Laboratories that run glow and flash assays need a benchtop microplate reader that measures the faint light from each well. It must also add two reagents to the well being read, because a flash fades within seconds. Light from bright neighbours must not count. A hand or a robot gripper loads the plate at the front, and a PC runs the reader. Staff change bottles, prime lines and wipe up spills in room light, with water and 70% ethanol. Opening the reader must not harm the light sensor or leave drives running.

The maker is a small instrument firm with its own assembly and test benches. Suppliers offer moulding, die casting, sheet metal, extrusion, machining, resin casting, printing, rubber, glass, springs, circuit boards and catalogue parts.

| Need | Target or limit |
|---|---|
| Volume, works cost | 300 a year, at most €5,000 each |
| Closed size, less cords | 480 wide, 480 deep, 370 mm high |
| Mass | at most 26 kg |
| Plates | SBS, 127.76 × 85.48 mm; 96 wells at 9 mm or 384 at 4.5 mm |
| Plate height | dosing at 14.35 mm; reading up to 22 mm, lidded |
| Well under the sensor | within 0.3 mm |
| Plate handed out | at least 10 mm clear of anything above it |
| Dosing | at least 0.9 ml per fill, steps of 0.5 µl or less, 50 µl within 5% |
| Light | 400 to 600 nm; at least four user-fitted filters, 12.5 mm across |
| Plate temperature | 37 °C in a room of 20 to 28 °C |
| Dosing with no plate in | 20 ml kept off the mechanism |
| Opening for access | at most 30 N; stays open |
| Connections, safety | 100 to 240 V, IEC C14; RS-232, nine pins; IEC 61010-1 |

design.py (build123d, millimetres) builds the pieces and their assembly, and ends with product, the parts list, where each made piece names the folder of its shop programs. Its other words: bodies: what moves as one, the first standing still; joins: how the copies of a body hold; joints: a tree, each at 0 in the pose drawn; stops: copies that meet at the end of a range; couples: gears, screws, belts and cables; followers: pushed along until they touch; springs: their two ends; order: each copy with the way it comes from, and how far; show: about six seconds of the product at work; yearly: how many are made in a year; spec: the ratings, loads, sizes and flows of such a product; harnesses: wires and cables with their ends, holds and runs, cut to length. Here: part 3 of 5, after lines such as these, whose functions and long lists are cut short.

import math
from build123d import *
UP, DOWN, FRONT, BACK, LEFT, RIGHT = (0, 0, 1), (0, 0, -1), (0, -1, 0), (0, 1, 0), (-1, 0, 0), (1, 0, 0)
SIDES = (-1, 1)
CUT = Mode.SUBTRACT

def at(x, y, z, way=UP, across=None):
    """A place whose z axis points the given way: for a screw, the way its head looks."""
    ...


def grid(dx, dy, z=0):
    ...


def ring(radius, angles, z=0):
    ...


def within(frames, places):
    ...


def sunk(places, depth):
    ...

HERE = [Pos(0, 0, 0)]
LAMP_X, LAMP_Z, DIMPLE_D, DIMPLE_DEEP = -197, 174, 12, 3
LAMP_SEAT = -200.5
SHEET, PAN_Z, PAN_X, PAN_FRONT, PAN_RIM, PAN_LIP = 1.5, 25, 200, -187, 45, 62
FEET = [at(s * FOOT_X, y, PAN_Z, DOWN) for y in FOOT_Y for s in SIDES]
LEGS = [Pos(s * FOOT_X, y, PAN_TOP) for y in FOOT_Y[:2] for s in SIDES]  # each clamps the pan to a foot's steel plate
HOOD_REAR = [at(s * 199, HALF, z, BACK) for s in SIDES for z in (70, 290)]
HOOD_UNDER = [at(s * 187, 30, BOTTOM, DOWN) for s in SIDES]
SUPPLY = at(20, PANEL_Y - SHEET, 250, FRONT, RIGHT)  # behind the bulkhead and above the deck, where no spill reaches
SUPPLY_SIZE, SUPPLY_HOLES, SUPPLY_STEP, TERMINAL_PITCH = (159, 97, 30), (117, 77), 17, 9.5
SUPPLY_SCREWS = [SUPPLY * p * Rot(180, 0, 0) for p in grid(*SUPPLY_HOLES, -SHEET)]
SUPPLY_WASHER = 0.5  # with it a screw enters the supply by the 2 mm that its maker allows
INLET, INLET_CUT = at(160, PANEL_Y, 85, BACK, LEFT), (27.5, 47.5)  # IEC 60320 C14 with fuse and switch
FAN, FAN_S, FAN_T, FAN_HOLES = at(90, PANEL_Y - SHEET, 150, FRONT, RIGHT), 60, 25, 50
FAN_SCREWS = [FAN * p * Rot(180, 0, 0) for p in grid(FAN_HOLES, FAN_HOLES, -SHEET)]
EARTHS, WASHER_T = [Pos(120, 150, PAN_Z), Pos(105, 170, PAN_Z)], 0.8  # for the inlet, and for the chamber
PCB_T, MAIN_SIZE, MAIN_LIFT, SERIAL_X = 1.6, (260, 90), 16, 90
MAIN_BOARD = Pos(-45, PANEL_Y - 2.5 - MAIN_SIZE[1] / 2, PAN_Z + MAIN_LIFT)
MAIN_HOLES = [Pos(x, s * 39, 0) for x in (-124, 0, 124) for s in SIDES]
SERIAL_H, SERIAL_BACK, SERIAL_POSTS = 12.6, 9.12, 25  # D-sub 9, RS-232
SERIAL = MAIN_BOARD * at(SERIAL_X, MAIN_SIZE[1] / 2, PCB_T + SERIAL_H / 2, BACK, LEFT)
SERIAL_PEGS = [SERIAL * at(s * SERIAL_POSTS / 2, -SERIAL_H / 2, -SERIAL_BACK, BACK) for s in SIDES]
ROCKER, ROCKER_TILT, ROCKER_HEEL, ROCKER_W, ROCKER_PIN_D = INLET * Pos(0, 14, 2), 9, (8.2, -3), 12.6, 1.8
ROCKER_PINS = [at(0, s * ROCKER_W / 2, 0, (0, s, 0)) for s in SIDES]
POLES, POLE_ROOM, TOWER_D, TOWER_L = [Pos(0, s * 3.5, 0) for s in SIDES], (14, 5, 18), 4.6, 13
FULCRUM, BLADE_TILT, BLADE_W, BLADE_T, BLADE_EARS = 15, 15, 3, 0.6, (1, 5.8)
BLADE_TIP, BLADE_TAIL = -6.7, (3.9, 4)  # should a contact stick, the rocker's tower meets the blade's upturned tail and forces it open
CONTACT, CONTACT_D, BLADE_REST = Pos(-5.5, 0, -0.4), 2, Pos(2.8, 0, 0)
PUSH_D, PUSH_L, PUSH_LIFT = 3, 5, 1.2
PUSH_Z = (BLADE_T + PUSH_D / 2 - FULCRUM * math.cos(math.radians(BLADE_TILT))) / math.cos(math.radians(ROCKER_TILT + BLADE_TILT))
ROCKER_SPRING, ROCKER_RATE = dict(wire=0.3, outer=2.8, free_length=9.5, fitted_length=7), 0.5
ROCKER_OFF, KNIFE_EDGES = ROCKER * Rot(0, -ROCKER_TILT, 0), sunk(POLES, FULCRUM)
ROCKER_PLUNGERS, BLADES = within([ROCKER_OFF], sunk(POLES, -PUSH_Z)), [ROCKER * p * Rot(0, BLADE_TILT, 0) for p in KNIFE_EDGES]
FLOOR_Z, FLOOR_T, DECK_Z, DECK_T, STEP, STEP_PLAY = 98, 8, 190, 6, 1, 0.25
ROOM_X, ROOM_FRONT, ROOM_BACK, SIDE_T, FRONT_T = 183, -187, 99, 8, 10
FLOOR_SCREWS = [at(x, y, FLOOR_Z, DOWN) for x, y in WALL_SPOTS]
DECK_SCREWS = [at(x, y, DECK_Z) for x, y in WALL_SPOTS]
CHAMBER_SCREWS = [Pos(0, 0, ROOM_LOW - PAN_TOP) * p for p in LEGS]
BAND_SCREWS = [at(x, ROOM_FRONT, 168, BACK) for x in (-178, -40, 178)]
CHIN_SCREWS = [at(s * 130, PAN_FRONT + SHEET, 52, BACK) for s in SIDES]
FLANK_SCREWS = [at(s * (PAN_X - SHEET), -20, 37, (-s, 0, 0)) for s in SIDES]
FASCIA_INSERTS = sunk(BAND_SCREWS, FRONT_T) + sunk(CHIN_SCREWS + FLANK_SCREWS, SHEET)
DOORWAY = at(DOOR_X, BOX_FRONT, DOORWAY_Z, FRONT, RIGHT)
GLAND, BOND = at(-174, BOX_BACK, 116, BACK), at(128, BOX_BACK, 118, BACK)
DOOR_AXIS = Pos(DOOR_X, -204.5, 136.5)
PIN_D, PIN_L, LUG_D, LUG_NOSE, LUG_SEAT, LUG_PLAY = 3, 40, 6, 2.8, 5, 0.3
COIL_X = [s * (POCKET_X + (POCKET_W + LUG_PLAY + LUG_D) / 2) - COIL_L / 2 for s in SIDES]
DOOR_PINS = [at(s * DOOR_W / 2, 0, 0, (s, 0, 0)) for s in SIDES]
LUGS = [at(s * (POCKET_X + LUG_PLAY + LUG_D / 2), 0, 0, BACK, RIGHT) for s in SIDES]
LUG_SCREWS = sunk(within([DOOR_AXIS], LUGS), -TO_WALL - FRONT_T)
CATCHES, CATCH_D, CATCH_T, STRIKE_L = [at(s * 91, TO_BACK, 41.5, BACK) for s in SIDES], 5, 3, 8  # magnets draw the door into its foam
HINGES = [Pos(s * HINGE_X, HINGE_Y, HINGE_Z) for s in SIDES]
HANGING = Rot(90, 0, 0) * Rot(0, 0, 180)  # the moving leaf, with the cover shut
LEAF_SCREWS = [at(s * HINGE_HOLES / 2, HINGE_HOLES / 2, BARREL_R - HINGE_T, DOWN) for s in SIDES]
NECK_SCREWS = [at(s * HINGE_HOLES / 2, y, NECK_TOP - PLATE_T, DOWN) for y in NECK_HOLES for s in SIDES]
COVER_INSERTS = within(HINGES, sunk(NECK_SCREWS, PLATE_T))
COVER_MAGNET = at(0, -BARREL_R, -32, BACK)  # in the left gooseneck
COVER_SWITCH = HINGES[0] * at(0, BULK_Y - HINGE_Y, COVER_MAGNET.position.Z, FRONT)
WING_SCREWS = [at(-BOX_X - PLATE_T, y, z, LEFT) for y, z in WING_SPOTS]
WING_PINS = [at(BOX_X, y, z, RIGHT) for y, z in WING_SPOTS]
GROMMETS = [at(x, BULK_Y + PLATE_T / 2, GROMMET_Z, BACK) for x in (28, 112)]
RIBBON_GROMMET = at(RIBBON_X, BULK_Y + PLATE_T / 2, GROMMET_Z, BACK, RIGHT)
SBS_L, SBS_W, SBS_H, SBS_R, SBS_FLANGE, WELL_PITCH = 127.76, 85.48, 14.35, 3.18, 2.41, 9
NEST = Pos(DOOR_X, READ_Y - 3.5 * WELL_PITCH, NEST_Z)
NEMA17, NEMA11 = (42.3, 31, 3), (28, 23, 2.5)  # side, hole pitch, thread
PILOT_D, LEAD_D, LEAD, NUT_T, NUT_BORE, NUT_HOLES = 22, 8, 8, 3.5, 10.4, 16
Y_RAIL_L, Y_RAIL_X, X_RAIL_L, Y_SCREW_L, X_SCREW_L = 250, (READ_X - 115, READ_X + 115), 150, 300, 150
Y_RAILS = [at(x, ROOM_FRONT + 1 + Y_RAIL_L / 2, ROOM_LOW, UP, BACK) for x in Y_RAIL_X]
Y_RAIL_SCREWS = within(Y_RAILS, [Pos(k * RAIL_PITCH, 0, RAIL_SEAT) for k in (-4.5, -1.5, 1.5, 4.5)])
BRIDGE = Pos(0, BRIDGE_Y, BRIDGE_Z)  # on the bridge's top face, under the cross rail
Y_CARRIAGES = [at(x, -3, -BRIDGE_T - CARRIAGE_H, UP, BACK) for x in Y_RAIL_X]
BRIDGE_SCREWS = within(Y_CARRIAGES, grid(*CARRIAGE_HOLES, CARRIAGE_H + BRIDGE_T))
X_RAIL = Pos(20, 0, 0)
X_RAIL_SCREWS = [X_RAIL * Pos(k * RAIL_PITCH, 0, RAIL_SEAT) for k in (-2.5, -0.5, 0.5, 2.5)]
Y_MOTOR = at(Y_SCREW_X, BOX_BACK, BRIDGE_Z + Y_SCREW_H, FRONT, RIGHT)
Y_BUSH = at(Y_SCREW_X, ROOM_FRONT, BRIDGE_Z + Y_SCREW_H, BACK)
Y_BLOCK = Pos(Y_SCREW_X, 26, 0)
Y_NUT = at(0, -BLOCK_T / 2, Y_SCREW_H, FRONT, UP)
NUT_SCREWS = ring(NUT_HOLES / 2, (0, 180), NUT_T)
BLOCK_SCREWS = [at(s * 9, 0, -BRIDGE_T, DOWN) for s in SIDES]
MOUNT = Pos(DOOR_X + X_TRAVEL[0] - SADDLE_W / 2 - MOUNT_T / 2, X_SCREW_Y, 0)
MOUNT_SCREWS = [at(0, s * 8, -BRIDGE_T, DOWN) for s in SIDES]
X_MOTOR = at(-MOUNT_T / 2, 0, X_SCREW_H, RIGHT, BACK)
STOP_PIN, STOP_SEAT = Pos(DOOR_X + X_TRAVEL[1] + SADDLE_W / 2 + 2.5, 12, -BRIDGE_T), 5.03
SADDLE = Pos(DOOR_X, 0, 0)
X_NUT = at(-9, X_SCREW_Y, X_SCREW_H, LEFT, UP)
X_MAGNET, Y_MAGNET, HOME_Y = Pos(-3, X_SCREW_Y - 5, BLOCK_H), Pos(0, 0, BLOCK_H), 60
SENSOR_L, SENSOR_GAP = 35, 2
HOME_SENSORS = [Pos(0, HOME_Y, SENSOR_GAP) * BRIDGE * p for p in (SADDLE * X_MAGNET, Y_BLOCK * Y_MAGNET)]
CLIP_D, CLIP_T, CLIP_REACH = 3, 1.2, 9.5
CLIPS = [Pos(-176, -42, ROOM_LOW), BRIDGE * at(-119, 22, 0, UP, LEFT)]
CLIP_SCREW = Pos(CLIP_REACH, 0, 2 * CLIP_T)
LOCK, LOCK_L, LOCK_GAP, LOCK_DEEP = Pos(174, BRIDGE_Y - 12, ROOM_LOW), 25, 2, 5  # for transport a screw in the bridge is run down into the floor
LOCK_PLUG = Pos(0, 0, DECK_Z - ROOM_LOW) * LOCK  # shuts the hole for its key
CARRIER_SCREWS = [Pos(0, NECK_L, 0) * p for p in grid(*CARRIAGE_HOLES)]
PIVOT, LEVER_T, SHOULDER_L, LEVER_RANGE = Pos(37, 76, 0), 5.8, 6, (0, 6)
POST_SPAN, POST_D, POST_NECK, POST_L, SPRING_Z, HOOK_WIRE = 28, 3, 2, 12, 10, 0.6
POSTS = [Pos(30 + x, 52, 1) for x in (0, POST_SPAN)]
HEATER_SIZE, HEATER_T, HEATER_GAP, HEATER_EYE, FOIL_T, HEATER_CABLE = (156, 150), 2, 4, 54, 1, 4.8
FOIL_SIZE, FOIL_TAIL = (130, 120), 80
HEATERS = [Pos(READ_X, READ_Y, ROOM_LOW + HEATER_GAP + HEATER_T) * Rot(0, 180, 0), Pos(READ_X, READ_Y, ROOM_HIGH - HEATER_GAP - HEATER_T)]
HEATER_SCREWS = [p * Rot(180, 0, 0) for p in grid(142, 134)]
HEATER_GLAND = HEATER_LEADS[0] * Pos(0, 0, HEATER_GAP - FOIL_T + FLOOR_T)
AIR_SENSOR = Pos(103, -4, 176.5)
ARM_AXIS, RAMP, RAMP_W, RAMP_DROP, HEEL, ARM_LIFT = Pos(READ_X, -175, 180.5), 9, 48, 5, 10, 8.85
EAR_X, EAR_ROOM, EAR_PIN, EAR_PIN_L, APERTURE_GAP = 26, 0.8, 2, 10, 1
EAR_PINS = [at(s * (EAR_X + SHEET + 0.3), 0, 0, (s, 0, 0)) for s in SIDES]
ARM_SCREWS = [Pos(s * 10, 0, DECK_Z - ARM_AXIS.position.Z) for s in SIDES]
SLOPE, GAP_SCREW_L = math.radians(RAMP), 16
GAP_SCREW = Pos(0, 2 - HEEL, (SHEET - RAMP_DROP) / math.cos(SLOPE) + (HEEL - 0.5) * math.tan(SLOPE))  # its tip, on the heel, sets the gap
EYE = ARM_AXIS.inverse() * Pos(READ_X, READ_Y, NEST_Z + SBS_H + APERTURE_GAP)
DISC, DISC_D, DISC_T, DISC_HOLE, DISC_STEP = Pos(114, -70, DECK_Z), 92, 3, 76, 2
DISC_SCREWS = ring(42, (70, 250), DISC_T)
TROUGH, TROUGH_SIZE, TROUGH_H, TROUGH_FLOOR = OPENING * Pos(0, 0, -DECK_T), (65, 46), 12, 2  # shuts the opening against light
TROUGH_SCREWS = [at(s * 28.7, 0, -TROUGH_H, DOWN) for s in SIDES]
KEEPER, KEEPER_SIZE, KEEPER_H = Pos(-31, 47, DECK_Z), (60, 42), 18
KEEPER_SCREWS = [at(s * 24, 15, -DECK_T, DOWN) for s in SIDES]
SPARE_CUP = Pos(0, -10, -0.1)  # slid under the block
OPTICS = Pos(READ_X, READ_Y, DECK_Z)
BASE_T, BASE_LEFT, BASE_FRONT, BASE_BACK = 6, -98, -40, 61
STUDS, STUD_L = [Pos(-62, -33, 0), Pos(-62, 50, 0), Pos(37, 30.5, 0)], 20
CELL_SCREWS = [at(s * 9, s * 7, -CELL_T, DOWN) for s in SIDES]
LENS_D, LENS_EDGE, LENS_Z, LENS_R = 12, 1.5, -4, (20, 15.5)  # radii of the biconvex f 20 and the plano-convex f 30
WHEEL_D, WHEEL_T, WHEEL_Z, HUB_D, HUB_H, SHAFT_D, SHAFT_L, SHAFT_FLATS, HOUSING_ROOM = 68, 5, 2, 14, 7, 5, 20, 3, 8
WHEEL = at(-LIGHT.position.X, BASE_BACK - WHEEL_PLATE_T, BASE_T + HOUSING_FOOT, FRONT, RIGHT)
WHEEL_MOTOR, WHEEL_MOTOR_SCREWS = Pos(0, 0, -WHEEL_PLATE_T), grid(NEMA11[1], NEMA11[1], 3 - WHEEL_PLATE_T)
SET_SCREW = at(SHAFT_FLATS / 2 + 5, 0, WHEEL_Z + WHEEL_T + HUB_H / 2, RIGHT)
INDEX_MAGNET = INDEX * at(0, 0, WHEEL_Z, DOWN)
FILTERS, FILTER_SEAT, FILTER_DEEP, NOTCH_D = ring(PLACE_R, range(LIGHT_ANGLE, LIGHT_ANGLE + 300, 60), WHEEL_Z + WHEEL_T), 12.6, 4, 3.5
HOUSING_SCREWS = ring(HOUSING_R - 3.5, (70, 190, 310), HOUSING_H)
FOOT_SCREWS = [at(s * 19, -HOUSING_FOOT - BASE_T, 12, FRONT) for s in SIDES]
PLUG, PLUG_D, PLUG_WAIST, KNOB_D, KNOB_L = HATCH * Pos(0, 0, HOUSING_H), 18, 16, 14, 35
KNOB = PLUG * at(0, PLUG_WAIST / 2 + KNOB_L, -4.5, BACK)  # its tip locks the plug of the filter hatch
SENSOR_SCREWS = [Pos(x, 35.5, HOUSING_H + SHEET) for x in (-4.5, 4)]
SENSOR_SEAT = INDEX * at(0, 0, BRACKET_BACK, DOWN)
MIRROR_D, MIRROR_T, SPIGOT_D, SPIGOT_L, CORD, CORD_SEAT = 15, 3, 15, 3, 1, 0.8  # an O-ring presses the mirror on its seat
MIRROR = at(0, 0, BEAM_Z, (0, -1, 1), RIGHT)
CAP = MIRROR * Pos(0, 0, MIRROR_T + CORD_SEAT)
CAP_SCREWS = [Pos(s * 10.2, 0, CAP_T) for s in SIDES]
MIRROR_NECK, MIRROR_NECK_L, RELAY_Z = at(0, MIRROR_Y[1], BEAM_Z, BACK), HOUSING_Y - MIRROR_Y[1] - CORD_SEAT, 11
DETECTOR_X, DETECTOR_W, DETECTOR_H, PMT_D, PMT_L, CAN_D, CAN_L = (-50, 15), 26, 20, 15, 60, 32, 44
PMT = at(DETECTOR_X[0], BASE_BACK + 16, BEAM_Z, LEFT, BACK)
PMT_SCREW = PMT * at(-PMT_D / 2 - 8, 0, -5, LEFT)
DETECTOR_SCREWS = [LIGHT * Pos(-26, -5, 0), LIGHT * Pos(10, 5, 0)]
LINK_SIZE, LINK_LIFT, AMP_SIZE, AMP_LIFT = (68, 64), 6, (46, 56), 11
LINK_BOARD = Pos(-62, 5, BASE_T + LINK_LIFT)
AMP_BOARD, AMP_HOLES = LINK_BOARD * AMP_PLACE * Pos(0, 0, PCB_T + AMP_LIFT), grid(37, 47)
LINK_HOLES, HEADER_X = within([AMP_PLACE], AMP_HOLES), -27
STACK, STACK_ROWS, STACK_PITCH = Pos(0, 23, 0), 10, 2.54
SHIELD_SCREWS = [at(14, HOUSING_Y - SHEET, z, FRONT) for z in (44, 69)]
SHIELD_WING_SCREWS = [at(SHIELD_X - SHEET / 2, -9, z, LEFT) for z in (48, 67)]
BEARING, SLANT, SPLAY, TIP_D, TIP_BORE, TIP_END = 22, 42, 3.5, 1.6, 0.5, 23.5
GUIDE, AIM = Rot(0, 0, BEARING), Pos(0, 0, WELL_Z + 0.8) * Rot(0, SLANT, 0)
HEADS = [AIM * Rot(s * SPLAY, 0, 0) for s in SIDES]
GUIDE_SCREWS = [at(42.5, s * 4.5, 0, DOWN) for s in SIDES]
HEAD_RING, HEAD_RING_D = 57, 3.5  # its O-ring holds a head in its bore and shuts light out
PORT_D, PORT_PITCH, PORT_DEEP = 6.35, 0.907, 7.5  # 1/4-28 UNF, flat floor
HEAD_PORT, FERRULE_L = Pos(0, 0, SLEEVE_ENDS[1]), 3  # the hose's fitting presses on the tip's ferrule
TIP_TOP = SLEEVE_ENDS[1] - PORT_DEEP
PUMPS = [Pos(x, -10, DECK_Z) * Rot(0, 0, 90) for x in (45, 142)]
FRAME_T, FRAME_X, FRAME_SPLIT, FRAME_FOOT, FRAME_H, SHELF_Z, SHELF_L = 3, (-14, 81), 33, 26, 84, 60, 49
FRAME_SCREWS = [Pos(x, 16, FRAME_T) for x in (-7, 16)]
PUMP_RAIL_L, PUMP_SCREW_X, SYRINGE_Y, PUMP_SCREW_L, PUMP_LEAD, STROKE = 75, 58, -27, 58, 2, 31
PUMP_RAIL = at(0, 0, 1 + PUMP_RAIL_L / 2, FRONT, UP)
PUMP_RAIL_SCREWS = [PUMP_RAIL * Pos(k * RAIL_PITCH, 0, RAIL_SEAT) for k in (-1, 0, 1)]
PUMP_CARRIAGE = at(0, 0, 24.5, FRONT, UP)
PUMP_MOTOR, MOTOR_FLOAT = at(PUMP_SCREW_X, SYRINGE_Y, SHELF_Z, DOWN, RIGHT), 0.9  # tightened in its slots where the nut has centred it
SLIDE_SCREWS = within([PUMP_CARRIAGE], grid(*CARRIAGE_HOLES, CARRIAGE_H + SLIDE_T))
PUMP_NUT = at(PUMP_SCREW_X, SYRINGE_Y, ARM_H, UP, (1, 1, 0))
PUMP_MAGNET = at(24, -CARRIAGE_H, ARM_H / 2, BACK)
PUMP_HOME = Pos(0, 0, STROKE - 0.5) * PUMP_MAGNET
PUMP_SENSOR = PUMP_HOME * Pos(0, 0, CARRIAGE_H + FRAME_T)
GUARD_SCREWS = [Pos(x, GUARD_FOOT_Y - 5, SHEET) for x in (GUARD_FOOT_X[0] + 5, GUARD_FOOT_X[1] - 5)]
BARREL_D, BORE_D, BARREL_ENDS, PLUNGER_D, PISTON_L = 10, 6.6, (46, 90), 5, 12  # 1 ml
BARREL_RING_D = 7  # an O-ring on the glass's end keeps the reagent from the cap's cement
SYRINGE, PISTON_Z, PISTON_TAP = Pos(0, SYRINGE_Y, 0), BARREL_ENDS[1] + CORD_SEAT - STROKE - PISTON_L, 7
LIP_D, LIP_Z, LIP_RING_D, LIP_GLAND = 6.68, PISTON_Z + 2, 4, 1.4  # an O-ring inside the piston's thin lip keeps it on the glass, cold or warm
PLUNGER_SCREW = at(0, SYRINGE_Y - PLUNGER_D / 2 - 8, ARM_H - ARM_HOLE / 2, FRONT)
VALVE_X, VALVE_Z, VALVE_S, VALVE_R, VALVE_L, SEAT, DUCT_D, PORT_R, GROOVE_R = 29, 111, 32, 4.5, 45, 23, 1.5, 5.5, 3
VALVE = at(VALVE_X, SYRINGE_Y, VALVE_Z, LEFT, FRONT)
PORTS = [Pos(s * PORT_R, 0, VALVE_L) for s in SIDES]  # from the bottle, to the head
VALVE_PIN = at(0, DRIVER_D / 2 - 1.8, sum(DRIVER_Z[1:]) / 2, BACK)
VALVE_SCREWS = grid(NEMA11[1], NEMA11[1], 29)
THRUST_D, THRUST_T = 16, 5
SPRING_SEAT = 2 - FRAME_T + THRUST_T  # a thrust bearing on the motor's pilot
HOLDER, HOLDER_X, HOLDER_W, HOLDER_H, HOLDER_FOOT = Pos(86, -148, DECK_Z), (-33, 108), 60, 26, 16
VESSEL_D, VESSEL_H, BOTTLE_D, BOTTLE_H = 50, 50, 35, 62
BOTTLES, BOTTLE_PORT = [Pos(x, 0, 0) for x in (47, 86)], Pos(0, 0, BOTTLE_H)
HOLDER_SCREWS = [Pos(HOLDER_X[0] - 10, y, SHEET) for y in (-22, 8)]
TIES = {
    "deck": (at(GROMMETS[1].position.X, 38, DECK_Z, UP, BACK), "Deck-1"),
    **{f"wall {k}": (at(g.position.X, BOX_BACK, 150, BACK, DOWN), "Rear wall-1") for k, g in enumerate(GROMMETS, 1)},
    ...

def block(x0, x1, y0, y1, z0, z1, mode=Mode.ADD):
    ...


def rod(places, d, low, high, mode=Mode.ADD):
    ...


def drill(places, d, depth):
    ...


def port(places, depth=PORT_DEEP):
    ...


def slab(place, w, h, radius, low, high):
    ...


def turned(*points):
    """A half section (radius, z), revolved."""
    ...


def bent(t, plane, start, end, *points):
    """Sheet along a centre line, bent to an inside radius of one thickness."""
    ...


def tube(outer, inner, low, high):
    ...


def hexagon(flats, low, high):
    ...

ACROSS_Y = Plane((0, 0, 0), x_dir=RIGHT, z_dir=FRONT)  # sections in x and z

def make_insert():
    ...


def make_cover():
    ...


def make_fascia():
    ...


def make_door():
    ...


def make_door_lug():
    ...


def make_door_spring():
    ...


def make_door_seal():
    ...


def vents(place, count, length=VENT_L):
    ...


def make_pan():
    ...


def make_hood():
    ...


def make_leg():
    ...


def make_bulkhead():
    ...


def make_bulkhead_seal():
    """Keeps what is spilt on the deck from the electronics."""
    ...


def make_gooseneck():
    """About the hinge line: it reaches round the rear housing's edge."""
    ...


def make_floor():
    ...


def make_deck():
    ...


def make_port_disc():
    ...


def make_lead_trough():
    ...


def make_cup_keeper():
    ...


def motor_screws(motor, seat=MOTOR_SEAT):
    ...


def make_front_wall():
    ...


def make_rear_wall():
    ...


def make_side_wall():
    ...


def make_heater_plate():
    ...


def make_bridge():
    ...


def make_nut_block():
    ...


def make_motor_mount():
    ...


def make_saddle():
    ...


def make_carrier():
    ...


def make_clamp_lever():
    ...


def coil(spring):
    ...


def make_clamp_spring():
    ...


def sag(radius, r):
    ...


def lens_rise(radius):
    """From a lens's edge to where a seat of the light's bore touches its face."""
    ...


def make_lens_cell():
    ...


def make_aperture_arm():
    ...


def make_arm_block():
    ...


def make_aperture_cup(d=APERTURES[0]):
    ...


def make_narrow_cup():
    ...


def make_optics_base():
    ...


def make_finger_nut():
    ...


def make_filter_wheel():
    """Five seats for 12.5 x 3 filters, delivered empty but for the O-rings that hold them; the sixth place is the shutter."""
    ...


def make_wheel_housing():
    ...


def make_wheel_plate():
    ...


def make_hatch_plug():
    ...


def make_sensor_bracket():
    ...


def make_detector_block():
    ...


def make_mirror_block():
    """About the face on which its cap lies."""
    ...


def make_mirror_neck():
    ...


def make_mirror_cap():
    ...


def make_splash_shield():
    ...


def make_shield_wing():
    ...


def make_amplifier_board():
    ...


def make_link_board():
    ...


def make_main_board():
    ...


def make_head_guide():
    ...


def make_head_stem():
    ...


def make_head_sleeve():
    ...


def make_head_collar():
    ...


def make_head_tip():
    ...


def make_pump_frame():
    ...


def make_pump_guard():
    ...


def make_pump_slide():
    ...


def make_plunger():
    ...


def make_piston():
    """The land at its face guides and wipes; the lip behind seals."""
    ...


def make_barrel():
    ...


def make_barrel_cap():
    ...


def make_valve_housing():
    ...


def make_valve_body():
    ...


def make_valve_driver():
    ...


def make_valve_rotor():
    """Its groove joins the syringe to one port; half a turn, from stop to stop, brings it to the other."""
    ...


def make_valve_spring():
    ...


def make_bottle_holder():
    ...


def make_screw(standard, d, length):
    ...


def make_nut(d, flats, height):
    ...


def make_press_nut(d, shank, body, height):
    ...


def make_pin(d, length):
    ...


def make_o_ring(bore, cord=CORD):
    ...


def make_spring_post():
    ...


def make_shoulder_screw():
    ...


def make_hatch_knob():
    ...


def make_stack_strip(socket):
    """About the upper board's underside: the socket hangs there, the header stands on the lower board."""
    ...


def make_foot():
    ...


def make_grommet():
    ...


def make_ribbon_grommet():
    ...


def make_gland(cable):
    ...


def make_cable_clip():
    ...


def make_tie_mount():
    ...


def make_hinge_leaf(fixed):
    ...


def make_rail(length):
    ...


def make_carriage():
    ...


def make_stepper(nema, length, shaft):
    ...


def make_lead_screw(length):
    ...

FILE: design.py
def make_motor_shaft():
    with BuildPart() as shaft:
        rod(HERE, SHAFT_D, -7.9, SHAFT_L)
        for s in SIDES:
            block(s * SHAFT_FLATS / 2, s * SHAFT_D, -SHAFT_D, SHAFT_D, SHAFT_L - 11, SHAFT_L, CUT)
    return shaft.part


def make_lead_nut(fingers=0):
    """With fingers, a spring ring closes them on the thread and takes up the backlash."""
    with BuildPart() as nut:
        add([tube(10.2, LEAD_D, -10 - fingers, 5), tube(22, LEAD_D, 0, NUT_T)])
        if fingers:
            with Locations(*ring(LEAD_D / 2, (0, 120, 240), -10 - fingers / 2)):
                Box(4, 1, fingers, mode=CUT)
        drill(ring(NUT_HOLES / 2, range(0, 360, 90), NUT_T), 3.5, NUT_T)
    return nut.part


def make_heater_foil():
    with BuildPart() as foil:
        add(slab(Pos(0, 0, HEATER_T), *FOIL_SIZE, 4, 0, FOIL_T))
        block(-10, 10, 0, FOIL_TAIL, HEATER_T, HEATER_T + FOIL_T)
        rod(HERE, HEATER_EYE + 10, 0, 5, CUT)
    return foil.part


def make_lens(radius, both):
    """The underside of its edge lies on z = 0."""
    bulge, r = sag(radius, LENS_D / 2), LENS_D / 2
    with BuildPart() as lens:
        with BuildSketch(Plane.XZ):
            with BuildLine():
                top = (0, LENS_EDGE + (bulge if both else 0))
                RadiusArc((r, 0), (0, -bulge), radius)
                Line((r, 0), (r, LENS_EDGE))
                RadiusArc(top, (r, LENS_EDGE), radius) if both else Line(top, (r, LENS_EDGE))
                Line(top, (0, -bulge))
            make_face()
        revolve(axis=Axis.Z)
    return lens.part


def make_photomultiplier():
    with BuildPart() as pmt:
        rod(HERE, CAN_D, 0, CAN_L)
        fillet(pmt.edges().sort_by(Axis.Z)[-1], 2.5)
        rod(HERE, PMT_D, -PMT_L, 0)
        drill([at(-PMT_D / 2, 0, DETECTOR_X[0], LEFT)], 8, 1.5)  # the window
    return pmt.part


def make_fitting():
    return turned((DUCT_D / 2, -PORT_DEEP), (2.5, -PORT_DEEP), (2.5, 2 - PORT_DEEP), (PORT_D / 2, 2 - PORT_DEEP), (PORT_D / 2, 3), (4.75, 3), (4.75, 13), (DUCT_D / 2, 13))


def make_bottle():
    r, h = BOTTLE_D / 2, BOTTLE_H
    with BuildPart() as bottle:
        add(turned((0, 0), (r - 1, 0), (r, 1), (r, h - 20), (11, h - 14), (13, h - 14), (13, h), (0, h)))
        add(turned((0, 1.5), (r - 1, 1.5), (r - 1, h - 20.5), (9.5, h - 14.5), (9.5, h - 9), (0, h - 9)), mode=CUT)
        rod(HERE, 3.2, 3, BOTTLE_H)  # dip tube
        rod(HERE, DUCT_D, 3, BOTTLE_H, CUT)
        port([BOTTLE_PORT])
        drill([Pos(7, 0, BOTTLE_H)], 1, 10)  # vent
    return bottle.part


def make_waste_vessel():
    r, h = VESSEL_D / 2, VESSEL_H
    with BuildPart() as vessel:
        add(turned((0, 0), (r - 1, 0), (r, 1), (r, h - 3), (r + 2, h - 3), (r + 2, h), (r - 1.2, h), (r - 1.2, 1.5), (0, 1.5)))
        fillet(vessel.edges().group_by(Axis.Z)[-1], 1)
    return vessel.part


def make_microplate():
    with BuildPart() as plate:
        add([slab(HERE[0], SBS_L, SBS_W, SBS_R, 0, SBS_FLANGE), slab(HERE[0], 123.5, 81.2, 2, 0, SBS_H)])
        block(-60, 60, -39, 39, 0, 2, CUT)
        drill([Pos(WELL_PITCH * (c - 5.5), WELL_PITCH * (r - 3.5), SBS_H) for c in range(12) for r in range(8)], 6.9, 11)
    return plate.part


def make_lamp():
    with BuildPart() as lamp:
        rod(HERE, 5, 0, 8.6)
        fillet(lamp.edges().sort_by(Axis.Z)[-1], 2.4)
        rod(HERE, 5.8, 0, 1)
        rod([Pos(s * 1.27, 0, 0) for s in SIDES], 0.5, -4, 0)
    return lamp.part


def terminal(k):
    """Screw k of the supply: L, N, earth, -, -, +, +."""
    return Pos((SUPPLY_SIZE[0] - SUPPLY_STEP) / 2, 3 - SUPPLY_SIZE[1] / 2 + (k + 0.5) * TERMINAL_PITCH, 17)


def make_supply():
    (l, w, h), first, last = SUPPLY_SIZE, terminal(-0.5).position.Y, terminal(6.5).position.Y
    with BuildPart() as supply:
        block(-l / 2, l / 2 - SUPPLY_STEP, -w / 2, w / 2, 0, h)
        block(-l / 2, l / 2, -w / 2, w / 2, 0, 1.5)
        block(0, l / 2 - 2, first, last, 0, 17)
        for k in range(8):
            block(0, l / 2 - 2, first + k * TERMINAL_PITCH - 0.75, first + k * TERMINAL_PITCH + 0.75, 0, h - 5)
        add(vents(Pos(-SUPPLY_STEP / 2, 0, h + 4), 15, w - 20), mode=CUT)
        rod(grid(*SUPPLY_HOLES), 3, 0, 3, CUT)
    return supply.part


INLET_TABS = {"L": (-7, -15.5), "N": (7, -15.5), "E": (0, -11.5), "L in": (-4, 10.5), "N in": (-4, 17.5), "L out": (4, 10.5), "N out": (4, 17.5)}


def make_inlet():
    pivot, (l, w, h) = INLET.inverse() * ROCKER, POLE_ROOM
    floor, edges = (pivot * Rot(0, ROCKER_TILT, 0) * Pos(ROCKER_HEEL[0], 0, ROCKER_HEEL[1])).position.Z, within([pivot], KNIFE_EDGES)
    with BuildPart() as inlet:
        add([slab(HERE[0], 31, 51.5, 2, 0, 3), slab(HERE[0], INLET_CUT[0] - 0.4, INLET_CUT[1] - 0.4, 2.3, -24, 0)])
        with BuildSketch(Plane.XY.offset(3)):
            with Locations((0, -13.5)):
                Polygon((-12.3, -8.3), (12.3, -8.3), (12.3, 3.3), (7.3, 8.3), (-7.3, 8.3), (-12.3, 3.3), align=None)
        extrude(amount=-16.5, mode=CUT)
        for name, (x, y) in INLET_TABS.items():
            block(x - 0.4, x + 0.4, y - 2.4, y + 2.4, -32, -24)
            if len(name) == 1:
                block(x - 1, x + 1, y - 2, y + 2, -14, 1.5)
        block(-9.6, 9.6, 7.5, 20.5, floor, 3, CUT)  # the rocker's well; its floor stops the rocker both ways
        with BuildSketch(*[Plane(pivot * p) for p in POLES]):  # a room for each pole, with slots for the blade's ears
            Rectangle(l, w)
            Rectangle(BLADE_EARS[0] + 0.5, BLADE_EARS[1] + 0.2)
        extrude(amount=-h, mode=CUT)
        rod(within([pivot], ROCKER_PINS), ROCKER_PIN_D, -1, 1)
        # Knife edge and fixed contact are the inner ends of a pole's two tabs, drawn in one with the body and its rest
        with BuildSketch(*[Plane(p * Rot(90, 0, 0)) for p in edges]):
            Polygon((0, 0), (-0.6, FULCRUM - h), (0.6, FULCRUM - h), align=None)
        extrude(amount=BLADE_W / 2, both=True)
        rod(within(edges, [Rot(0, -BLADE_TILT, 0) * CONTACT, Rot(0, BLADE_TILT, 0) * BLADE_REST]), CONTACT_D, FULCRUM - h, 0)
        block(-12, 12, -3.7, 4.3, 2, 3, CUT)  # fuse drawer
        with BuildSketch(Plane.XZ):  # snaps
            x = INLET_CUT[0] / 2
            Polygon((-x - 0.7, -SHEET - 0.1), (0.5 - x, -SHEET - 7), (0.5 - x, -SHEET - 0.1), align=None)
            mirror(about=Plane.YZ)
        extrude(amount=4, both=True)
    return inlet.part


def make_rocker():
    x, z = ROCKER_HEEL
    with BuildPart() as rocker:
        with BuildSketch(Plane.XZ):
            Polygon((-x, z), (x, z), (8.8, 3.2), (0, 1.8), (-8.8, 3.2), align=None)
        extrude(amount=ROCKER_W / 2, both=True)
        rod(POLES, TOWER_D, -TOWER_L, 0)
        drill(ROCKER_PINS, ROCKER_PIN_D + 0.1, 1.15)
        rod(POLES, PUSH_D + 0.2, -TOWER_L, PUSH_Z + PUSH_L + ROCKER_SPRING["fitted_length"], CUT)
    return rocker.part


def make_rocker_plunger():
    with BuildPart() as plunger:
        Sphere(PUSH_D / 2)
        rod(HERE, PUSH_D, 0, PUSH_L)
    return plunger.part


def make_contact_blade():
    with BuildPart() as blade:
        add(bent(BLADE_T, ACROSS_Y, -BLADE_W / 2, BLADE_W / 2, (BLADE_TIP, BLADE_T / 2), (BLADE_TAIL[0], BLADE_T / 2), BLADE_TAIL))
        Box(*BLADE_EARS, BLADE_T, align=(Align.CENTER, Align.CENTER, Align.MIN))
        rod([CONTACT], CONTACT_D, 0, BLADE_T)
    return blade.part


def make_serial_socket():
    with BuildPart() as socket:
        block(-15.4, 15.4, -SERIAL_H / 2, SERIAL_H / 2, -12.3, 0)
        with BuildSketch() as shell:
            Trapezoid(16.9, 7.9, 80, rotation=180)
            fillet(shell.vertices(), 2.5)
        extrude(amount=6.2)
        drill([Pos(2.77 * (k - 2 + row / 2), 1.42 - 2.84 * row, 6.2) for row in (0, 1) for k in range(5 - row)], 1.1, 5)
        posts = [Pos(s * SERIAL_POSTS / 2, 0, 6) for s in SIDES]
        add([p * hexagon(4.75, -6, 0) for p in posts])
        drill(posts, 2.85, 5)
        rod(within([SERIAL.inverse()], SERIAL_PEGS), 3.15, -PCB_T - 1, 0)
    return socket.part


def make_fan_frame():
    with BuildPart() as frame:
        add(slab(HERE[0], FAN_S, FAN_S, 4, 0, FAN_T))
        rod(HERE, 57, 0, FAN_T, CUT)
        block(-29, 29, -1.5, 1.5, 0, 3)
        block(-1.5, 1.5, -29, 29, 0, 3)
        rod(HERE, 31, 0, 3)
        rod(HERE, 8, 0, 15)
        rod(grid(FAN_HOLES, FAN_HOLES), 4.3, 0, FAN_T, CUT)
    return frame.part


def make_fan_rotor():
    with BuildPart() as rotor:
        rod(HERE, 31, 3.5, FAN_T - 1)
        with Locations(*[p * Rot(35, 0, 0) for p in ring(20, range(0, 360, 72), 14)]):
            Box(12, 20, 1)
        rod(HERE, 8.1, 0, 15.2, CUT)
    return rotor.part


# ---------------------------------------------------------------- screws: standard, thread, length, places
ON_LINK, ON_AMP, ON_WHEEL, VALVES = OPTICS * LINK_BOARD, OPTICS * AMP_BOARD, OPTICS * WHEEL, within(PUMPS, [VALVE])
LEAD_NUTS = [BRIDGE * Y_BLOCK * Y_NUT, BRIDGE * SADDLE * X_NUT] + within(PUMPS, [PUMP_NUT])
ON_MOUNT = BRIDGE * MOUNT * X_MOTOR
# Those on the stage, the pumps, the wheel and the fan are set with locking compound, and the transport screw has a nylon patch
SCREWS = {
    "Bond screw": ("ISO7380", 4, 8, [BOND * Pos(0, 0, 2 * WASHER_T)]),
    "Chamber screw": ("ISO10642", 6, 20, CHAMBER_SCREWS),
    "Supply screw": ("ISO7380", 3, 4, sunk(SUPPLY_SCREWS, -SUPPLY_WASHER)),
    "Fan screw": ("ISO4762", 4, 30, FAN_SCREWS),
    "Main board screw": ("ISO4762", 3, 8, within([MAIN_BOARD * Pos(0, 0, PCB_T)], MAIN_HOLES)),
    "Hood screw": ("ISO7380", 4, 8, sunk(HOOD_REAR, -WASHER_T) + HOOD_UNDER),
    "Floor screw": ("ISO4762", 4, 16, FLOOR_SCREWS),
    "Deck screw": ("ISO4762", 4, 16, DECK_SCREWS),
    "Band screw": ("ISO4762", 4, 16, sunk(BAND_SCREWS, -WASHER_T)),
    "Chin screw": ("ISO4762", 4, 8, sunk(CHIN_SCREWS + FLANK_SCREWS, -WASHER_T)),
    "Lug screw": ("ISO7380", 3, 10, LUG_SCREWS),
    "Bulkhead screw": ("ISO7380", 4, 10, WING_SCREWS),
    "Hinge screw": ("ISO10642", 4, 10, within(HINGES, LEAF_SCREWS)),
    "Gooseneck screw": ("ISO10642", 4, 10, within(HINGES, within([HANGING], LEAF_SCREWS))),
    "Cover screw": ("ISO7380", 4, 10, within(HINGES, NECK_SCREWS)),
    "Heater screw": ("ISO7380", 3, 10, within(HEATERS, HEATER_SCREWS)),
    "Long rail screw": ("ISO4762", 3, 10, Y_RAIL_SCREWS),
    "Cross rail screw": ("ISO4762", 3, 8, within([BRIDGE], X_RAIL_SCREWS)),
    "Bridge screw": ("ISO4762", 3, 8, within([BRIDGE], BRIDGE_SCREWS)),
    "Block screw": ("ISO10642", 4, 12, within([BRIDGE * Y_BLOCK], BLOCK_SCREWS) + within([BRIDGE * MOUNT], MOUNT_SCREWS)),

    "Stage motor screw": ("ISO4762", 3, 8, motor_screws(Y_MOTOR) + motor_screws(ON_MOUNT)),
    "Nut screw": ("ISO4762", 3, 10, within(LEAD_NUTS, NUT_SCREWS)),
    "Carrier screw": ("ISO4762", 3, 16, within([NEST], CARRIER_SCREWS)),
    "Clip screw": ("ISO7380", 4, 8, within(CLIPS, [CLIP_SCREW])),
    "Disc screw": ("ISO7380", 3, 8, within([DISC], DISC_SCREWS)),
    "Trough screw": ("ISO7380", 3, 16, within([TROUGH], TROUGH_SCREWS)),
    "Keeper screw": ("ISO7380", 3, 16, within([KEEPER], KEEPER_SCREWS)),
    "Blanking screw": ("ISO7380", 6, 8, [LOCK_PLUG]),
    "Cell screw": ("ISO10642", 3, 16, within([OPTICS], CELL_SCREWS)),
    "Guide screw": ("ISO10642", 3, 12, within([OPTICS * GUIDE], GUIDE_SCREWS)),
    "Housing foot screw": ("ISO10642", 3, 12, within([ON_WHEEL], FOOT_SCREWS)),
    "Wheel motor screw": ("ISO4762", 2.5, 6, within([ON_WHEEL], WHEEL_MOTOR_SCREWS)),
    "Housing screw": ("ISO4762", 3, 25, within([ON_WHEEL], HOUSING_SCREWS)),
    "Sensor bracket screw": ("ISO4762", 3, 6, within([ON_WHEEL], SENSOR_SCREWS)),
    "Mirror cap screw": ("ISO7380", 3, 8, within([OPTICS * CAP], CAP_SCREWS)),
    "Detector screw": ("ISO10642", 3, 12, within([ON_WHEEL], DETECTOR_SCREWS)),
    "Amplifier screw": ("ISO4762", 3, 25, within([ON_AMP * Pos(0, 0, PCB_T)], AMP_HOLES)),
    "Shield screw": ("ISO4762", 3, 6, within([OPTICS], SHIELD_SCREWS)),
    "Shield wing screw": ("ISO7380", 3, 6, within([OPTICS], SHIELD_WING_SCREWS)),
    "Pump screw": ("ISO4762", 4, 8, within(PUMPS, FRAME_SCREWS)),
    "Pump rail screw": ("ISO4762", 3, 8, within(PUMPS, PUMP_RAIL_SCREWS)),
    "Pump motor screw": ("ISO4762", 3, 6, within(PUMPS, motor_screws(PUMP_MOTOR, FRAME_T))),
    "Slide screw": ("ISO4762", 3, 10, within(PUMPS, SLIDE_SCREWS)),
    "Valve screw": ("ISO4762", 2.5, 35, within(VALVES, VALVE_SCREWS)),
    "Holder screw": ("ISO7380", 4, 6, within([HOLDER], HOLDER_SCREWS)),
    "Guard screw": ("ISO7380", 4, 6, within(PUMPS, GUARD_SCREWS)),
    "Arm screw": ("ISO4762", 3, 12, within([ARM_AXIS], ARM_SCREWS)),
    "Transport screw": ("ISO4762", 4, LOCK_L, [LOCK * Pos(0, 0, LOCK_GAP + LOCK_L)]),
}


def placed(piece, places):
    return [p * piece for p in places]


def screws(name):
    return placed(make_screw(*SCREWS[name][:3]), SCREWS[name][3])


WHEEL_MAGNET, PUMP_MAGNETS = ON_WHEEL * INDEX_MAGNET, within(PUMPS, [PUMP_MAGNET])
SENSORS, REED = HOME_SENSORS + sunk([WHEEL_MAGNET] + within(PUMPS, [PUMP_HOME]), -SENSOR_GAP), HINGES[0] * COVER_MAGNET * Pos(0, 0, SENSOR_GAP)
DECK_NUTS = [Pos(p.position.X, p.position.Y, DECK_Z) for p in HOME_SENSORS + [AIR_SENSOR, ARM_AXIS * GAP_SCREW]]
SENSOR_NUTS = DECK_NUTS[:3] + within(PUMPS, [PUMP_SENSOR]) + [ON_WHEEL * SENSOR_SEAT, COVER_SWITCH]
MAGNETS = sunk([BRIDGE * SADDLE * X_MAGNET, BRIDGE * Y_BLOCK * Y_MAGNET, WHEEL_MAGNET, *PUMP_MAGNETS, HINGES[0] * COVER_MAGNET], 2)
VALVE_MOTORS, ON_WHEEL_MOTOR = sunk(VALVES, FRAME_T), ON_WHEEL * WHEEL_MOTOR
SYRINGES, ON_HEADS = within(PUMPS, [SYRINGE]), within([OPTICS * GUIDE], HEADS)
FITTINGS = within(VALVES, PORTS) + within(ON_HEADS, [HEAD_PORT]) + within([HOLDER * BOTTLE_PORT], BOTTLES[:2])
CLAMP_SPRING_AT = NEST * at(POSTS[0].position.X - (POST_NECK + HOOK_WIRE) / 2, POSTS[0].position.Y, SPRING_Z, RIGHT, BACK)
LAMP = at(LAMP_X, LAMP_SEAT + 1, LAMP_Z, FRONT, UP)

if __name__ == "__main__":
    assembly = Compound(children=[
        Pos(0, 0, 0) * make_pan(),  # Base pan-1
        Pos(0, 0, 0) * make_hood(),  # Rear housing-1
        Pos(0, 0, 0) * make_cover(),  # Cover-1
        Pos(0, 0, 0) * make_fascia(),  # Fascia-1
        DOOR_AXIS * make_door(),  # Door-1
        *placed(make_door_lug(), within([DOOR_AXIS], LUGS)),  # Door lug
        *placed(make_pin(CATCH_D, CATCH_T), within([DOOR_AXIS], sunk(CATCHES, CATCH_T))),  # Door magnet
        *placed(make_pin(CATCH_D, STRIKE_L), within([DOOR_AXIS], CATCHES)),  # Strike
        *placed(make_door_spring(), [DOOR_AXIS * Pos(x, 0, 0) for x in COIL_X]),  # Door spring
        *placed(make_pin(PIN_D, PIN_L), within([DOOR_AXIS], sunk(DOOR_PINS, PIN_L))),  # Door pin
        DOORWAY * make_door_seal(),  # Door seal-1
        *placed(make_insert(), FASCIA_INSERTS),  # Fascia insert
        *placed(tube(9, 4.3, 0, WASHER_T), BAND_SCREWS + CHIN_SCREWS + FLANK_SCREWS),  # Fascia washer
        *placed(make_insert(), COVER_INSERTS),  # Cover insert
        LAMP * make_lamp(),  # Status lamp-1
        *placed(make_foot(), FEET),  # Foot
        *placed(make_leg(), LEGS),  # Leg
        *placed(make_press_nut(6, 8.7, 11, 4), [p * Rot(180, 0, 0) for p in sunk(FEET[4:], SHEET)]),  # Foot nut
        *placed(make_press_nut(4, 5.4, 7.9, 2), [p * Rot(180, 0, 0) for p in sunk(HOOD_REAR + HOOD_UNDER, 2 * SHEET)]),  # Hood nut
        *placed(tube(4.2, 3, 0, MAIN_LIFT), sunk(within([MAIN_BOARD], MAIN_HOLES), MAIN_LIFT)),  # Board standoff
        *placed(make_pin(4, 12), EARTHS),  # Earth stud
        *placed(tube(8, 4.3, 0, WASHER_T), sunk(EARTHS, -SHEET) + [BOND] + HOOD_REAR),  # Earth washer
        *placed(make_nut(4, 7, 3.2), sunk(EARTHS, -SHEET - 2 * WASHER_T)),  # Earth nut
        SUPPLY * make_supply(),  # Power supply-1
        *placed(tube(7, 3.2, 0, SUPPLY_WASHER), SUPPLY_SCREWS),  # Supply washer
        INLET * make_inlet(),  # Mains inlet-1
        ROCKER_OFF * make_rocker(),  # Mains rocker-1
        *placed(make_rocker_plunger(), ROCKER_PLUNGERS),  # Rocker plunger
        *placed(coil(ROCKER_SPRING), sunk(ROCKER_PLUNGERS, -PUSH_L)),  # Rocker spring
        *placed(make_contact_blade(), BLADES),  # Contact blade
        FAN * make_fan_frame(),  # Fan frame-1
        FAN * make_fan_rotor(),  # Fan rotor-1
        *placed(make_nut(4, 7, 3.2), within([FAN], grid(FAN_HOLES, FAN_HOLES, FAN_T))),  # Fan nut
        MAIN_BOARD * make_main_board(),  # Main board-1
        SERIAL * make_serial_socket(),  # Serial socket-1
        Pos(0, 0, 0) * make_bulkhead(),  # Bulkhead-1
        Pos(0, 0, 0) * make_bulkhead_seal(),  # Bulkhead seal-1
        *placed(make_shoulder_screw(), WING_PINS),  # Bulkhead shoulder screw
        REED * make_pin(5, SENSOR_L),  # Cover switch-1
        *placed(make_grommet(), GROMMETS),  # Grommet
        RIBBON_GROMMET * make_ribbon_grommet(),  # Ribbon grommet-1
        *placed(make_hinge_leaf(True), HINGES),  # Fixed hinge leaf
        *placed(make_hinge_leaf(False), within(HINGES, [HANGING])),  # Moving hinge leaf
        *placed(make_gooseneck(), HINGES),  # Gooseneck
        Pos(0, 0, 0) * make_floor(),  # Chamber floor-1
        Pos(0, 0, 0) * make_deck(),  # Deck-1
        DISC * make_port_disc(),  # Port disc-1
        TROUGH * make_lead_trough(),  # Lead trough-1
        KEEPER * make_cup_keeper(),  # Cup keeper-1
        Pos(0, 0, 0) * make_front_wall(),  # Front wall-1
        Pos(0, 0, 0) * make_rear_wall(),  # Rear wall-1
        *placed(make_side_wall(), [Pos(s * (ROOM_X + SIDE_T / 2), 0, 0) for s in SIDES]),  # Side wall
        GLAND * make_gland(CLIP_D),  # Cable gland-1
        HEATER_GLAND * make_gland(HEATER_CABLE),  # Heater gland-1
        AIR_SENSOR * make_pin(5, SENSOR_L),  # Air sensor-1
        *placed(make_cable_clip(), CLIPS),  # Cable clip
        *placed(make_tie_mount(), [place for place, _ in TIES.values()]),  # Tie mount
        *placed(make_heater_plate(), HEATERS),  # Heater plate
        *placed(make_heater_foil(), HEATERS),  # Heater foil
        *placed(tube(6, 3.2, 0, HEATER_GAP), within(HEATERS, sunk(HEATER_SCREWS, HEATER_T + HEATER_GAP))),  # Heater spacer
        *placed(make_rail(Y_RAIL_L), Y_RAILS),  # Long rail
        BRIDGE * X_RAIL * make_rail(X_RAIL_L),  # Cross rail-1
        *placed(make_rail(PUMP_RAIL_L), within(PUMPS, [PUMP_RAIL])),  # Pump rail
        *placed(make_carriage(), within([BRIDGE], Y_CARRIAGES + [SADDLE]) + within(PUMPS, [PUMP_CARRIAGE])),  # Carriage
        *placed(make_lead_nut(fingers=10), LEAD_NUTS[:2]),  # Lead nut
        *placed(make_lead_nut(), LEAD_NUTS[2:]),  # Pump nut
        Y_MOTOR * make_stepper(NEMA17, 48, LEAD_D),  # Row motor-1
        Y_MOTOR * make_lead_screw(Y_SCREW_L),  # Row screw-1
        Y_BUSH * tube(12, LEAD_D + 0.04, -8, 0),  # Screw bush-1
        BRIDGE * make_bridge(),  # Bridge-1
        BRIDGE * Y_BLOCK * make_nut_block(),  # Nut block-1
        BRIDGE * MOUNT * make_motor_mount(),  # Motor mount-1
        ON_MOUNT * make_stepper(NEMA17, 34, LEAD_D),  # Column motor-1
        ON_MOUNT * make_lead_screw(X_SCREW_L),  # Column screw-1
        BRIDGE * STOP_PIN * make_pin(5, 24),  # Stop pin-1
        BRIDGE * SADDLE * make_saddle(),  # Saddle-1
        *placed(make_pin(4, 2), MAGNETS),  # Magnet
        *placed(make_pin(5, SENSOR_L), SENSORS),  # Hall sensor
        *placed(make_nut(5, 8, 2.7), SENSOR_NUTS),  # Sensor nut
        NEST * make_carrier(),  # Carrier-1
        NEST * make_clamp_lever(),  # Clamp lever-1
        NEST * PIVOT * make_shoulder_screw(),  # Clamp pivot-1
        *placed(make_spring_post(), within([NEST], POSTS)),  # Spring post
        CLAMP_SPRING_AT * make_clamp_spring(),  # Clamp spring-1
        NEST * make_microplate(),  # Microplate-1
        OPTICS * make_lens_cell(),  # Lens cell-1
        ARM_AXIS * make_arm_block(),  # Arm block-1
        ARM_AXIS * make_aperture_arm(),  # Aperture arm-1
        *placed(make_pin(EAR_PIN, EAR_PIN_L), within([ARM_AXIS], sunk(EAR_PINS, EAR_PIN_L))),  # Arm pin
        ARM_AXIS * GAP_SCREW * Pos(0, 0, GAP_SCREW_L) * make_pin(3, -GAP_SCREW_L),  # Gap screw-1
        DECK_NUTS[3] * make_nut(3, 5.5, 2.4),  # Gap nut-1
        ARM_AXIS * EYE * make_aperture_cup(),  # Aperture cup-1
        KEEPER * SPARE_CUP * make_narrow_cup(),  # Narrow cup-1
        OPTICS * Pos(0, 0, LENS_Z + lens_rise(LENS_R[0])) * make_lens(LENS_R[0], True),  # Collecting lens-1
        OPTICS * MIRROR_NECK * Pos(0, 0, RELAY_Z + lens_rise(LENS_R[1])) * make_lens(LENS_R[1], False),  # Relay lens-1
        *placed(make_pin(4, -STUD_L), within([OPTICS], sunk(STUDS, DECK_T - STUD_L))),  # Optics stud
        OPTICS * make_optics_base(),  # Optics base-1
        *placed(tube(9, 4.3, 0, WASHER_T), within([OPTICS], sunk(STUDS, -BASE_T))),  # Optics washer
        *placed(make_finger_nut(), within([OPTICS], sunk(STUDS, -BASE_T - WASHER_T))),  # Finger nut
        ON_WHEEL_MOTOR * make_stepper(NEMA11, 32, SHAFT_D),  # Wheel motor-1
        ON_WHEEL_MOTOR * make_motor_shaft(),  # Wheel shaft-1
        ON_WHEEL * make_filter_wheel(),  # Filter wheel-1
        *placed(make_o_ring(11), within([ON_WHEEL], sunk(FILTERS, FILTER_DEEP - CORD / 2))),  # Filter ring
        ON_WHEEL * SET_SCREW * make_pin(3, -5),  # Wheel set screw-1
        ON_WHEEL * make_wheel_housing(),  # Wheel housing-1
        ON_WHEEL * make_wheel_plate(),  # Wheel plate-1
        ON_WHEEL * PLUG * make_hatch_plug(),  # Hatch plug-1
        ON_WHEEL * KNOB * make_hatch_knob(),  # Hatch knob-1
        ON_WHEEL * make_sensor_bracket(),  # Sensor bracket-1
        OPTICS * CAP * make_mirror_block(),  # Mirror block-1
        OPTICS * MIRROR_NECK * make_mirror_neck(),  # Mirror neck-1
        OPTICS * MIRROR_NECK * Pos(0, 0, MIRROR_NECK_L + CORD_SEAT / 2) * make_o_ring(SPIGOT_D + 1),  # Neck seal-1
        OPTICS * MIRROR * make_pin(MIRROR_D, MIRROR_T),  # Mirror-1
        OPTICS * CAP * Pos(0, 0, -CORD_SEAT / 2) * make_o_ring(MIRROR_D - 2 * CORD),  # Mirror ring-1
        OPTICS * CAP * make_mirror_cap(),  # Mirror cap-1
        OPTICS * make_detector_block(),  # Detector block-1
        OPTICS * PMT * Pos(0, 0, -CORD_SEAT / 2) * make_o_ring(PMT_D),  # Tube seal-1
        OPTICS * PMT * make_photomultiplier(),
        OPTICS * PMT_SCREW * make_pin(3, -8),  # Tube screw-1
        *placed(tube(6, 3.2, -LINK_LIFT, 0), within([ON_LINK], LINK_HOLES)),  # Link spacer
        ON_LINK * make_link_board(),  # Link board-1
        ON_AMP * STACK * make_stack_strip(False),  # Stack header-1
        ON_AMP * STACK * make_stack_strip(True),  # Stack socket-1
        *placed(tube(6, 3.2, -AMP_LIFT, 0), within([ON_AMP], AMP_HOLES)),  # Amplifier spacer
        ON_AMP * make_amplifier_board(),  # Amplifier board-1
        OPTICS * make_splash_shield(),  # Splash shield-1
        OPTICS * make_shield_wing(),  # Shield wing-1
        *placed(make_nut(3, 5.5, 2.4), [OPTICS * p * Rot(180, 0, 0) for p in sunk(SHIELD_WING_SCREWS, 2 * SHEET)]),  # Shield nut
        OPTICS * GUIDE * make_head_guide(),  # Head guide-1
        *placed(make_head_stem(), ON_HEADS),  # Head stem
        *placed(make_head_sleeve(), ON_HEADS),  # Head sleeve
        *placed(make_head_collar(), ON_HEADS),  # Head collar
        *placed(make_head_tip(), ON_HEADS),  # Head tip
        *placed(tube(4.5, TIP_D, TIP_TOP - FERRULE_L, TIP_TOP), ON_HEADS),  # Head ferrule
        *placed(make_o_ring(HEAD_RING_D), sunk(ON_HEADS, -HEAD_RING)),  # Head ring
        *placed(make_pump_frame(), PUMPS),  # Pump frame
        *placed(make_pump_guard(), PUMPS),  # Pump guard
        *placed(make_stepper(NEMA17, 34, LEAD_D), within(PUMPS, [PUMP_MOTOR])),  # Pump motor
        *placed(make_lead_screw(PUMP_SCREW_L), within(PUMPS, [PUMP_MOTOR])),  # Pump lead screw
        *placed(make_pump_slide(), PUMPS),  # Pump slide
        *placed(make_pin(3, -8), within(PUMPS, [PLUNGER_SCREW])),  # Plunger screw
        *placed(make_plunger(), SYRINGES),  # Plunger
        *placed(make_piston(), SYRINGES),  # Piston
        *placed(make_o_ring(LIP_RING_D), sunk(SYRINGES, LIP_GLAND / 2 - LIP_Z)),  # Piston ring
        *placed(make_barrel(), SYRINGES),  # Barrel
        *placed(make_barrel_cap(), SYRINGES),  # Barrel cap
        *placed(make_o_ring(BARREL_RING_D), sunk(SYRINGES, -BARREL_ENDS[1] - CORD_SEAT / 2)),  # Barrel seal
        *placed(make_stepper(NEMA11, 51, SHAFT_D), VALVE_MOTORS),  # Valve motor
        *placed(make_motor_shaft(), VALVE_MOTORS),  # Valve shaft
        *placed(make_valve_housing(), VALVES),  # Valve housing
        *placed(tube(THRUST_D, 8, 0, THRUST_T), sunk(VALVES, THRUST_T - SPRING_SEAT)),  # Valve bearing
        *placed(make_valve_body(), VALVES),  # Valve body
        *placed(make_valve_driver(), VALVES),  # Valve driver
        *placed(make_valve_rotor(), VALVES),  # Valve rotor
        *placed(make_valve_spring(), sunk(VALVES, -SPRING_SEAT)),  # Valve spring
        *placed(make_pin(3, 6), within(VALVES, [VALVE_PIN])),  # Valve pin
        *placed(make_fitting(), FITTINGS),  # Hose fitting
        HOLDER * make_bottle_holder(),  # Bottle holder-1
        *placed(make_bottle(), within([HOLDER], BOTTLES[:2])),  # Reagent bottle
        HOLDER * make_waste_vessel(),  # Waste vessel-1
        *screws("Bond screw"),  # Bond screw
        *screws("Chamber screw"),  # Chamber screw
        *screws("Supply screw"),  # Supply screw
        *screws("Fan screw"),  # Fan screw
        *screws("Main board screw"),  # Main board screw
        *screws("Hood screw"),  # Hood screw
        *screws("Floor screw"),  # Floor screw
        *screws("Deck screw"),  # Deck screw
        *screws("Band screw"),  # Band screw
        *screws("Chin screw"),  # Chin screw
        *screws("Lug screw"),  # Lug screw
        *screws("Bulkhead screw"),  # Bulkhead screw
        *screws("Hinge screw"),  # Hinge screw
        *screws("Gooseneck screw"),  # Gooseneck screw
        *screws("Cover screw"),  # Cover screw
        *screws("Heater screw"),  # Heater screw
        *screws("Long rail screw"),  # Long rail screw
        *screws("Cross rail screw"),  # Cross rail screw
        *screws("Bridge screw"),  # Bridge screw
        *screws("Block screw"),  # Block screw
        *screws("Stage motor screw"),  # Stage motor screw
        *screws("Nut screw"),  # Nut screw
        *screws("Carrier screw"),  # Carrier screw
        *screws("Clip screw"),  # Clip screw
        *screws("Disc screw"),  # Disc screw
        *screws("Wheel motor screw"),  # Wheel motor screw
        *screws("Housing screw"),  # Housing screw
        *screws("Sensor bracket screw"),  # Sensor bracket screw
        *screws("Mirror cap screw"),  # Mirror cap screw
        *screws("Detector screw"),  # Detector screw
        *screws("Trough screw"),  # Trough screw
        *screws("Keeper screw"),  # Keeper screw
        *screws("Blanking screw"),  # Blanking screw
        *screws("Cell screw"),  # Cell screw
        *screws("Guide screw"),  # Guide screw
        *screws("Housing foot screw"),  # Housing foot screw
        *screws("Shield wing screw"),  # Shield wing screw
        *screws("Amplifier screw"),  # Amplifier screw
        *screws("Shield screw"),  # Shield screw
        *screws("Pump screw"),  # Pump screw
        *screws("Pump rail screw"),  # Pump rail screw
        *screws("Pump motor screw"),  # Pump motor screw
        *screws("Slide screw"),  # Slide screw
        *screws("Valve screw"),  # Valve screw
        *screws("Holder screw"),  # Holder screw
        *screws("Guard screw"),  # Guard screw
        *screws("Arm screw"),  # Arm screw
        *screws("Transport screw"),  # Transport screw
    ])


# ---------------------------------------------------------------- the product
def of(name, *numbers):
    return [f"{name}-{k}" for k in numbers]


def every(name, count=None):
    return of(name, *range(1, 1 + (count or len(SCREWS[name][3]))))
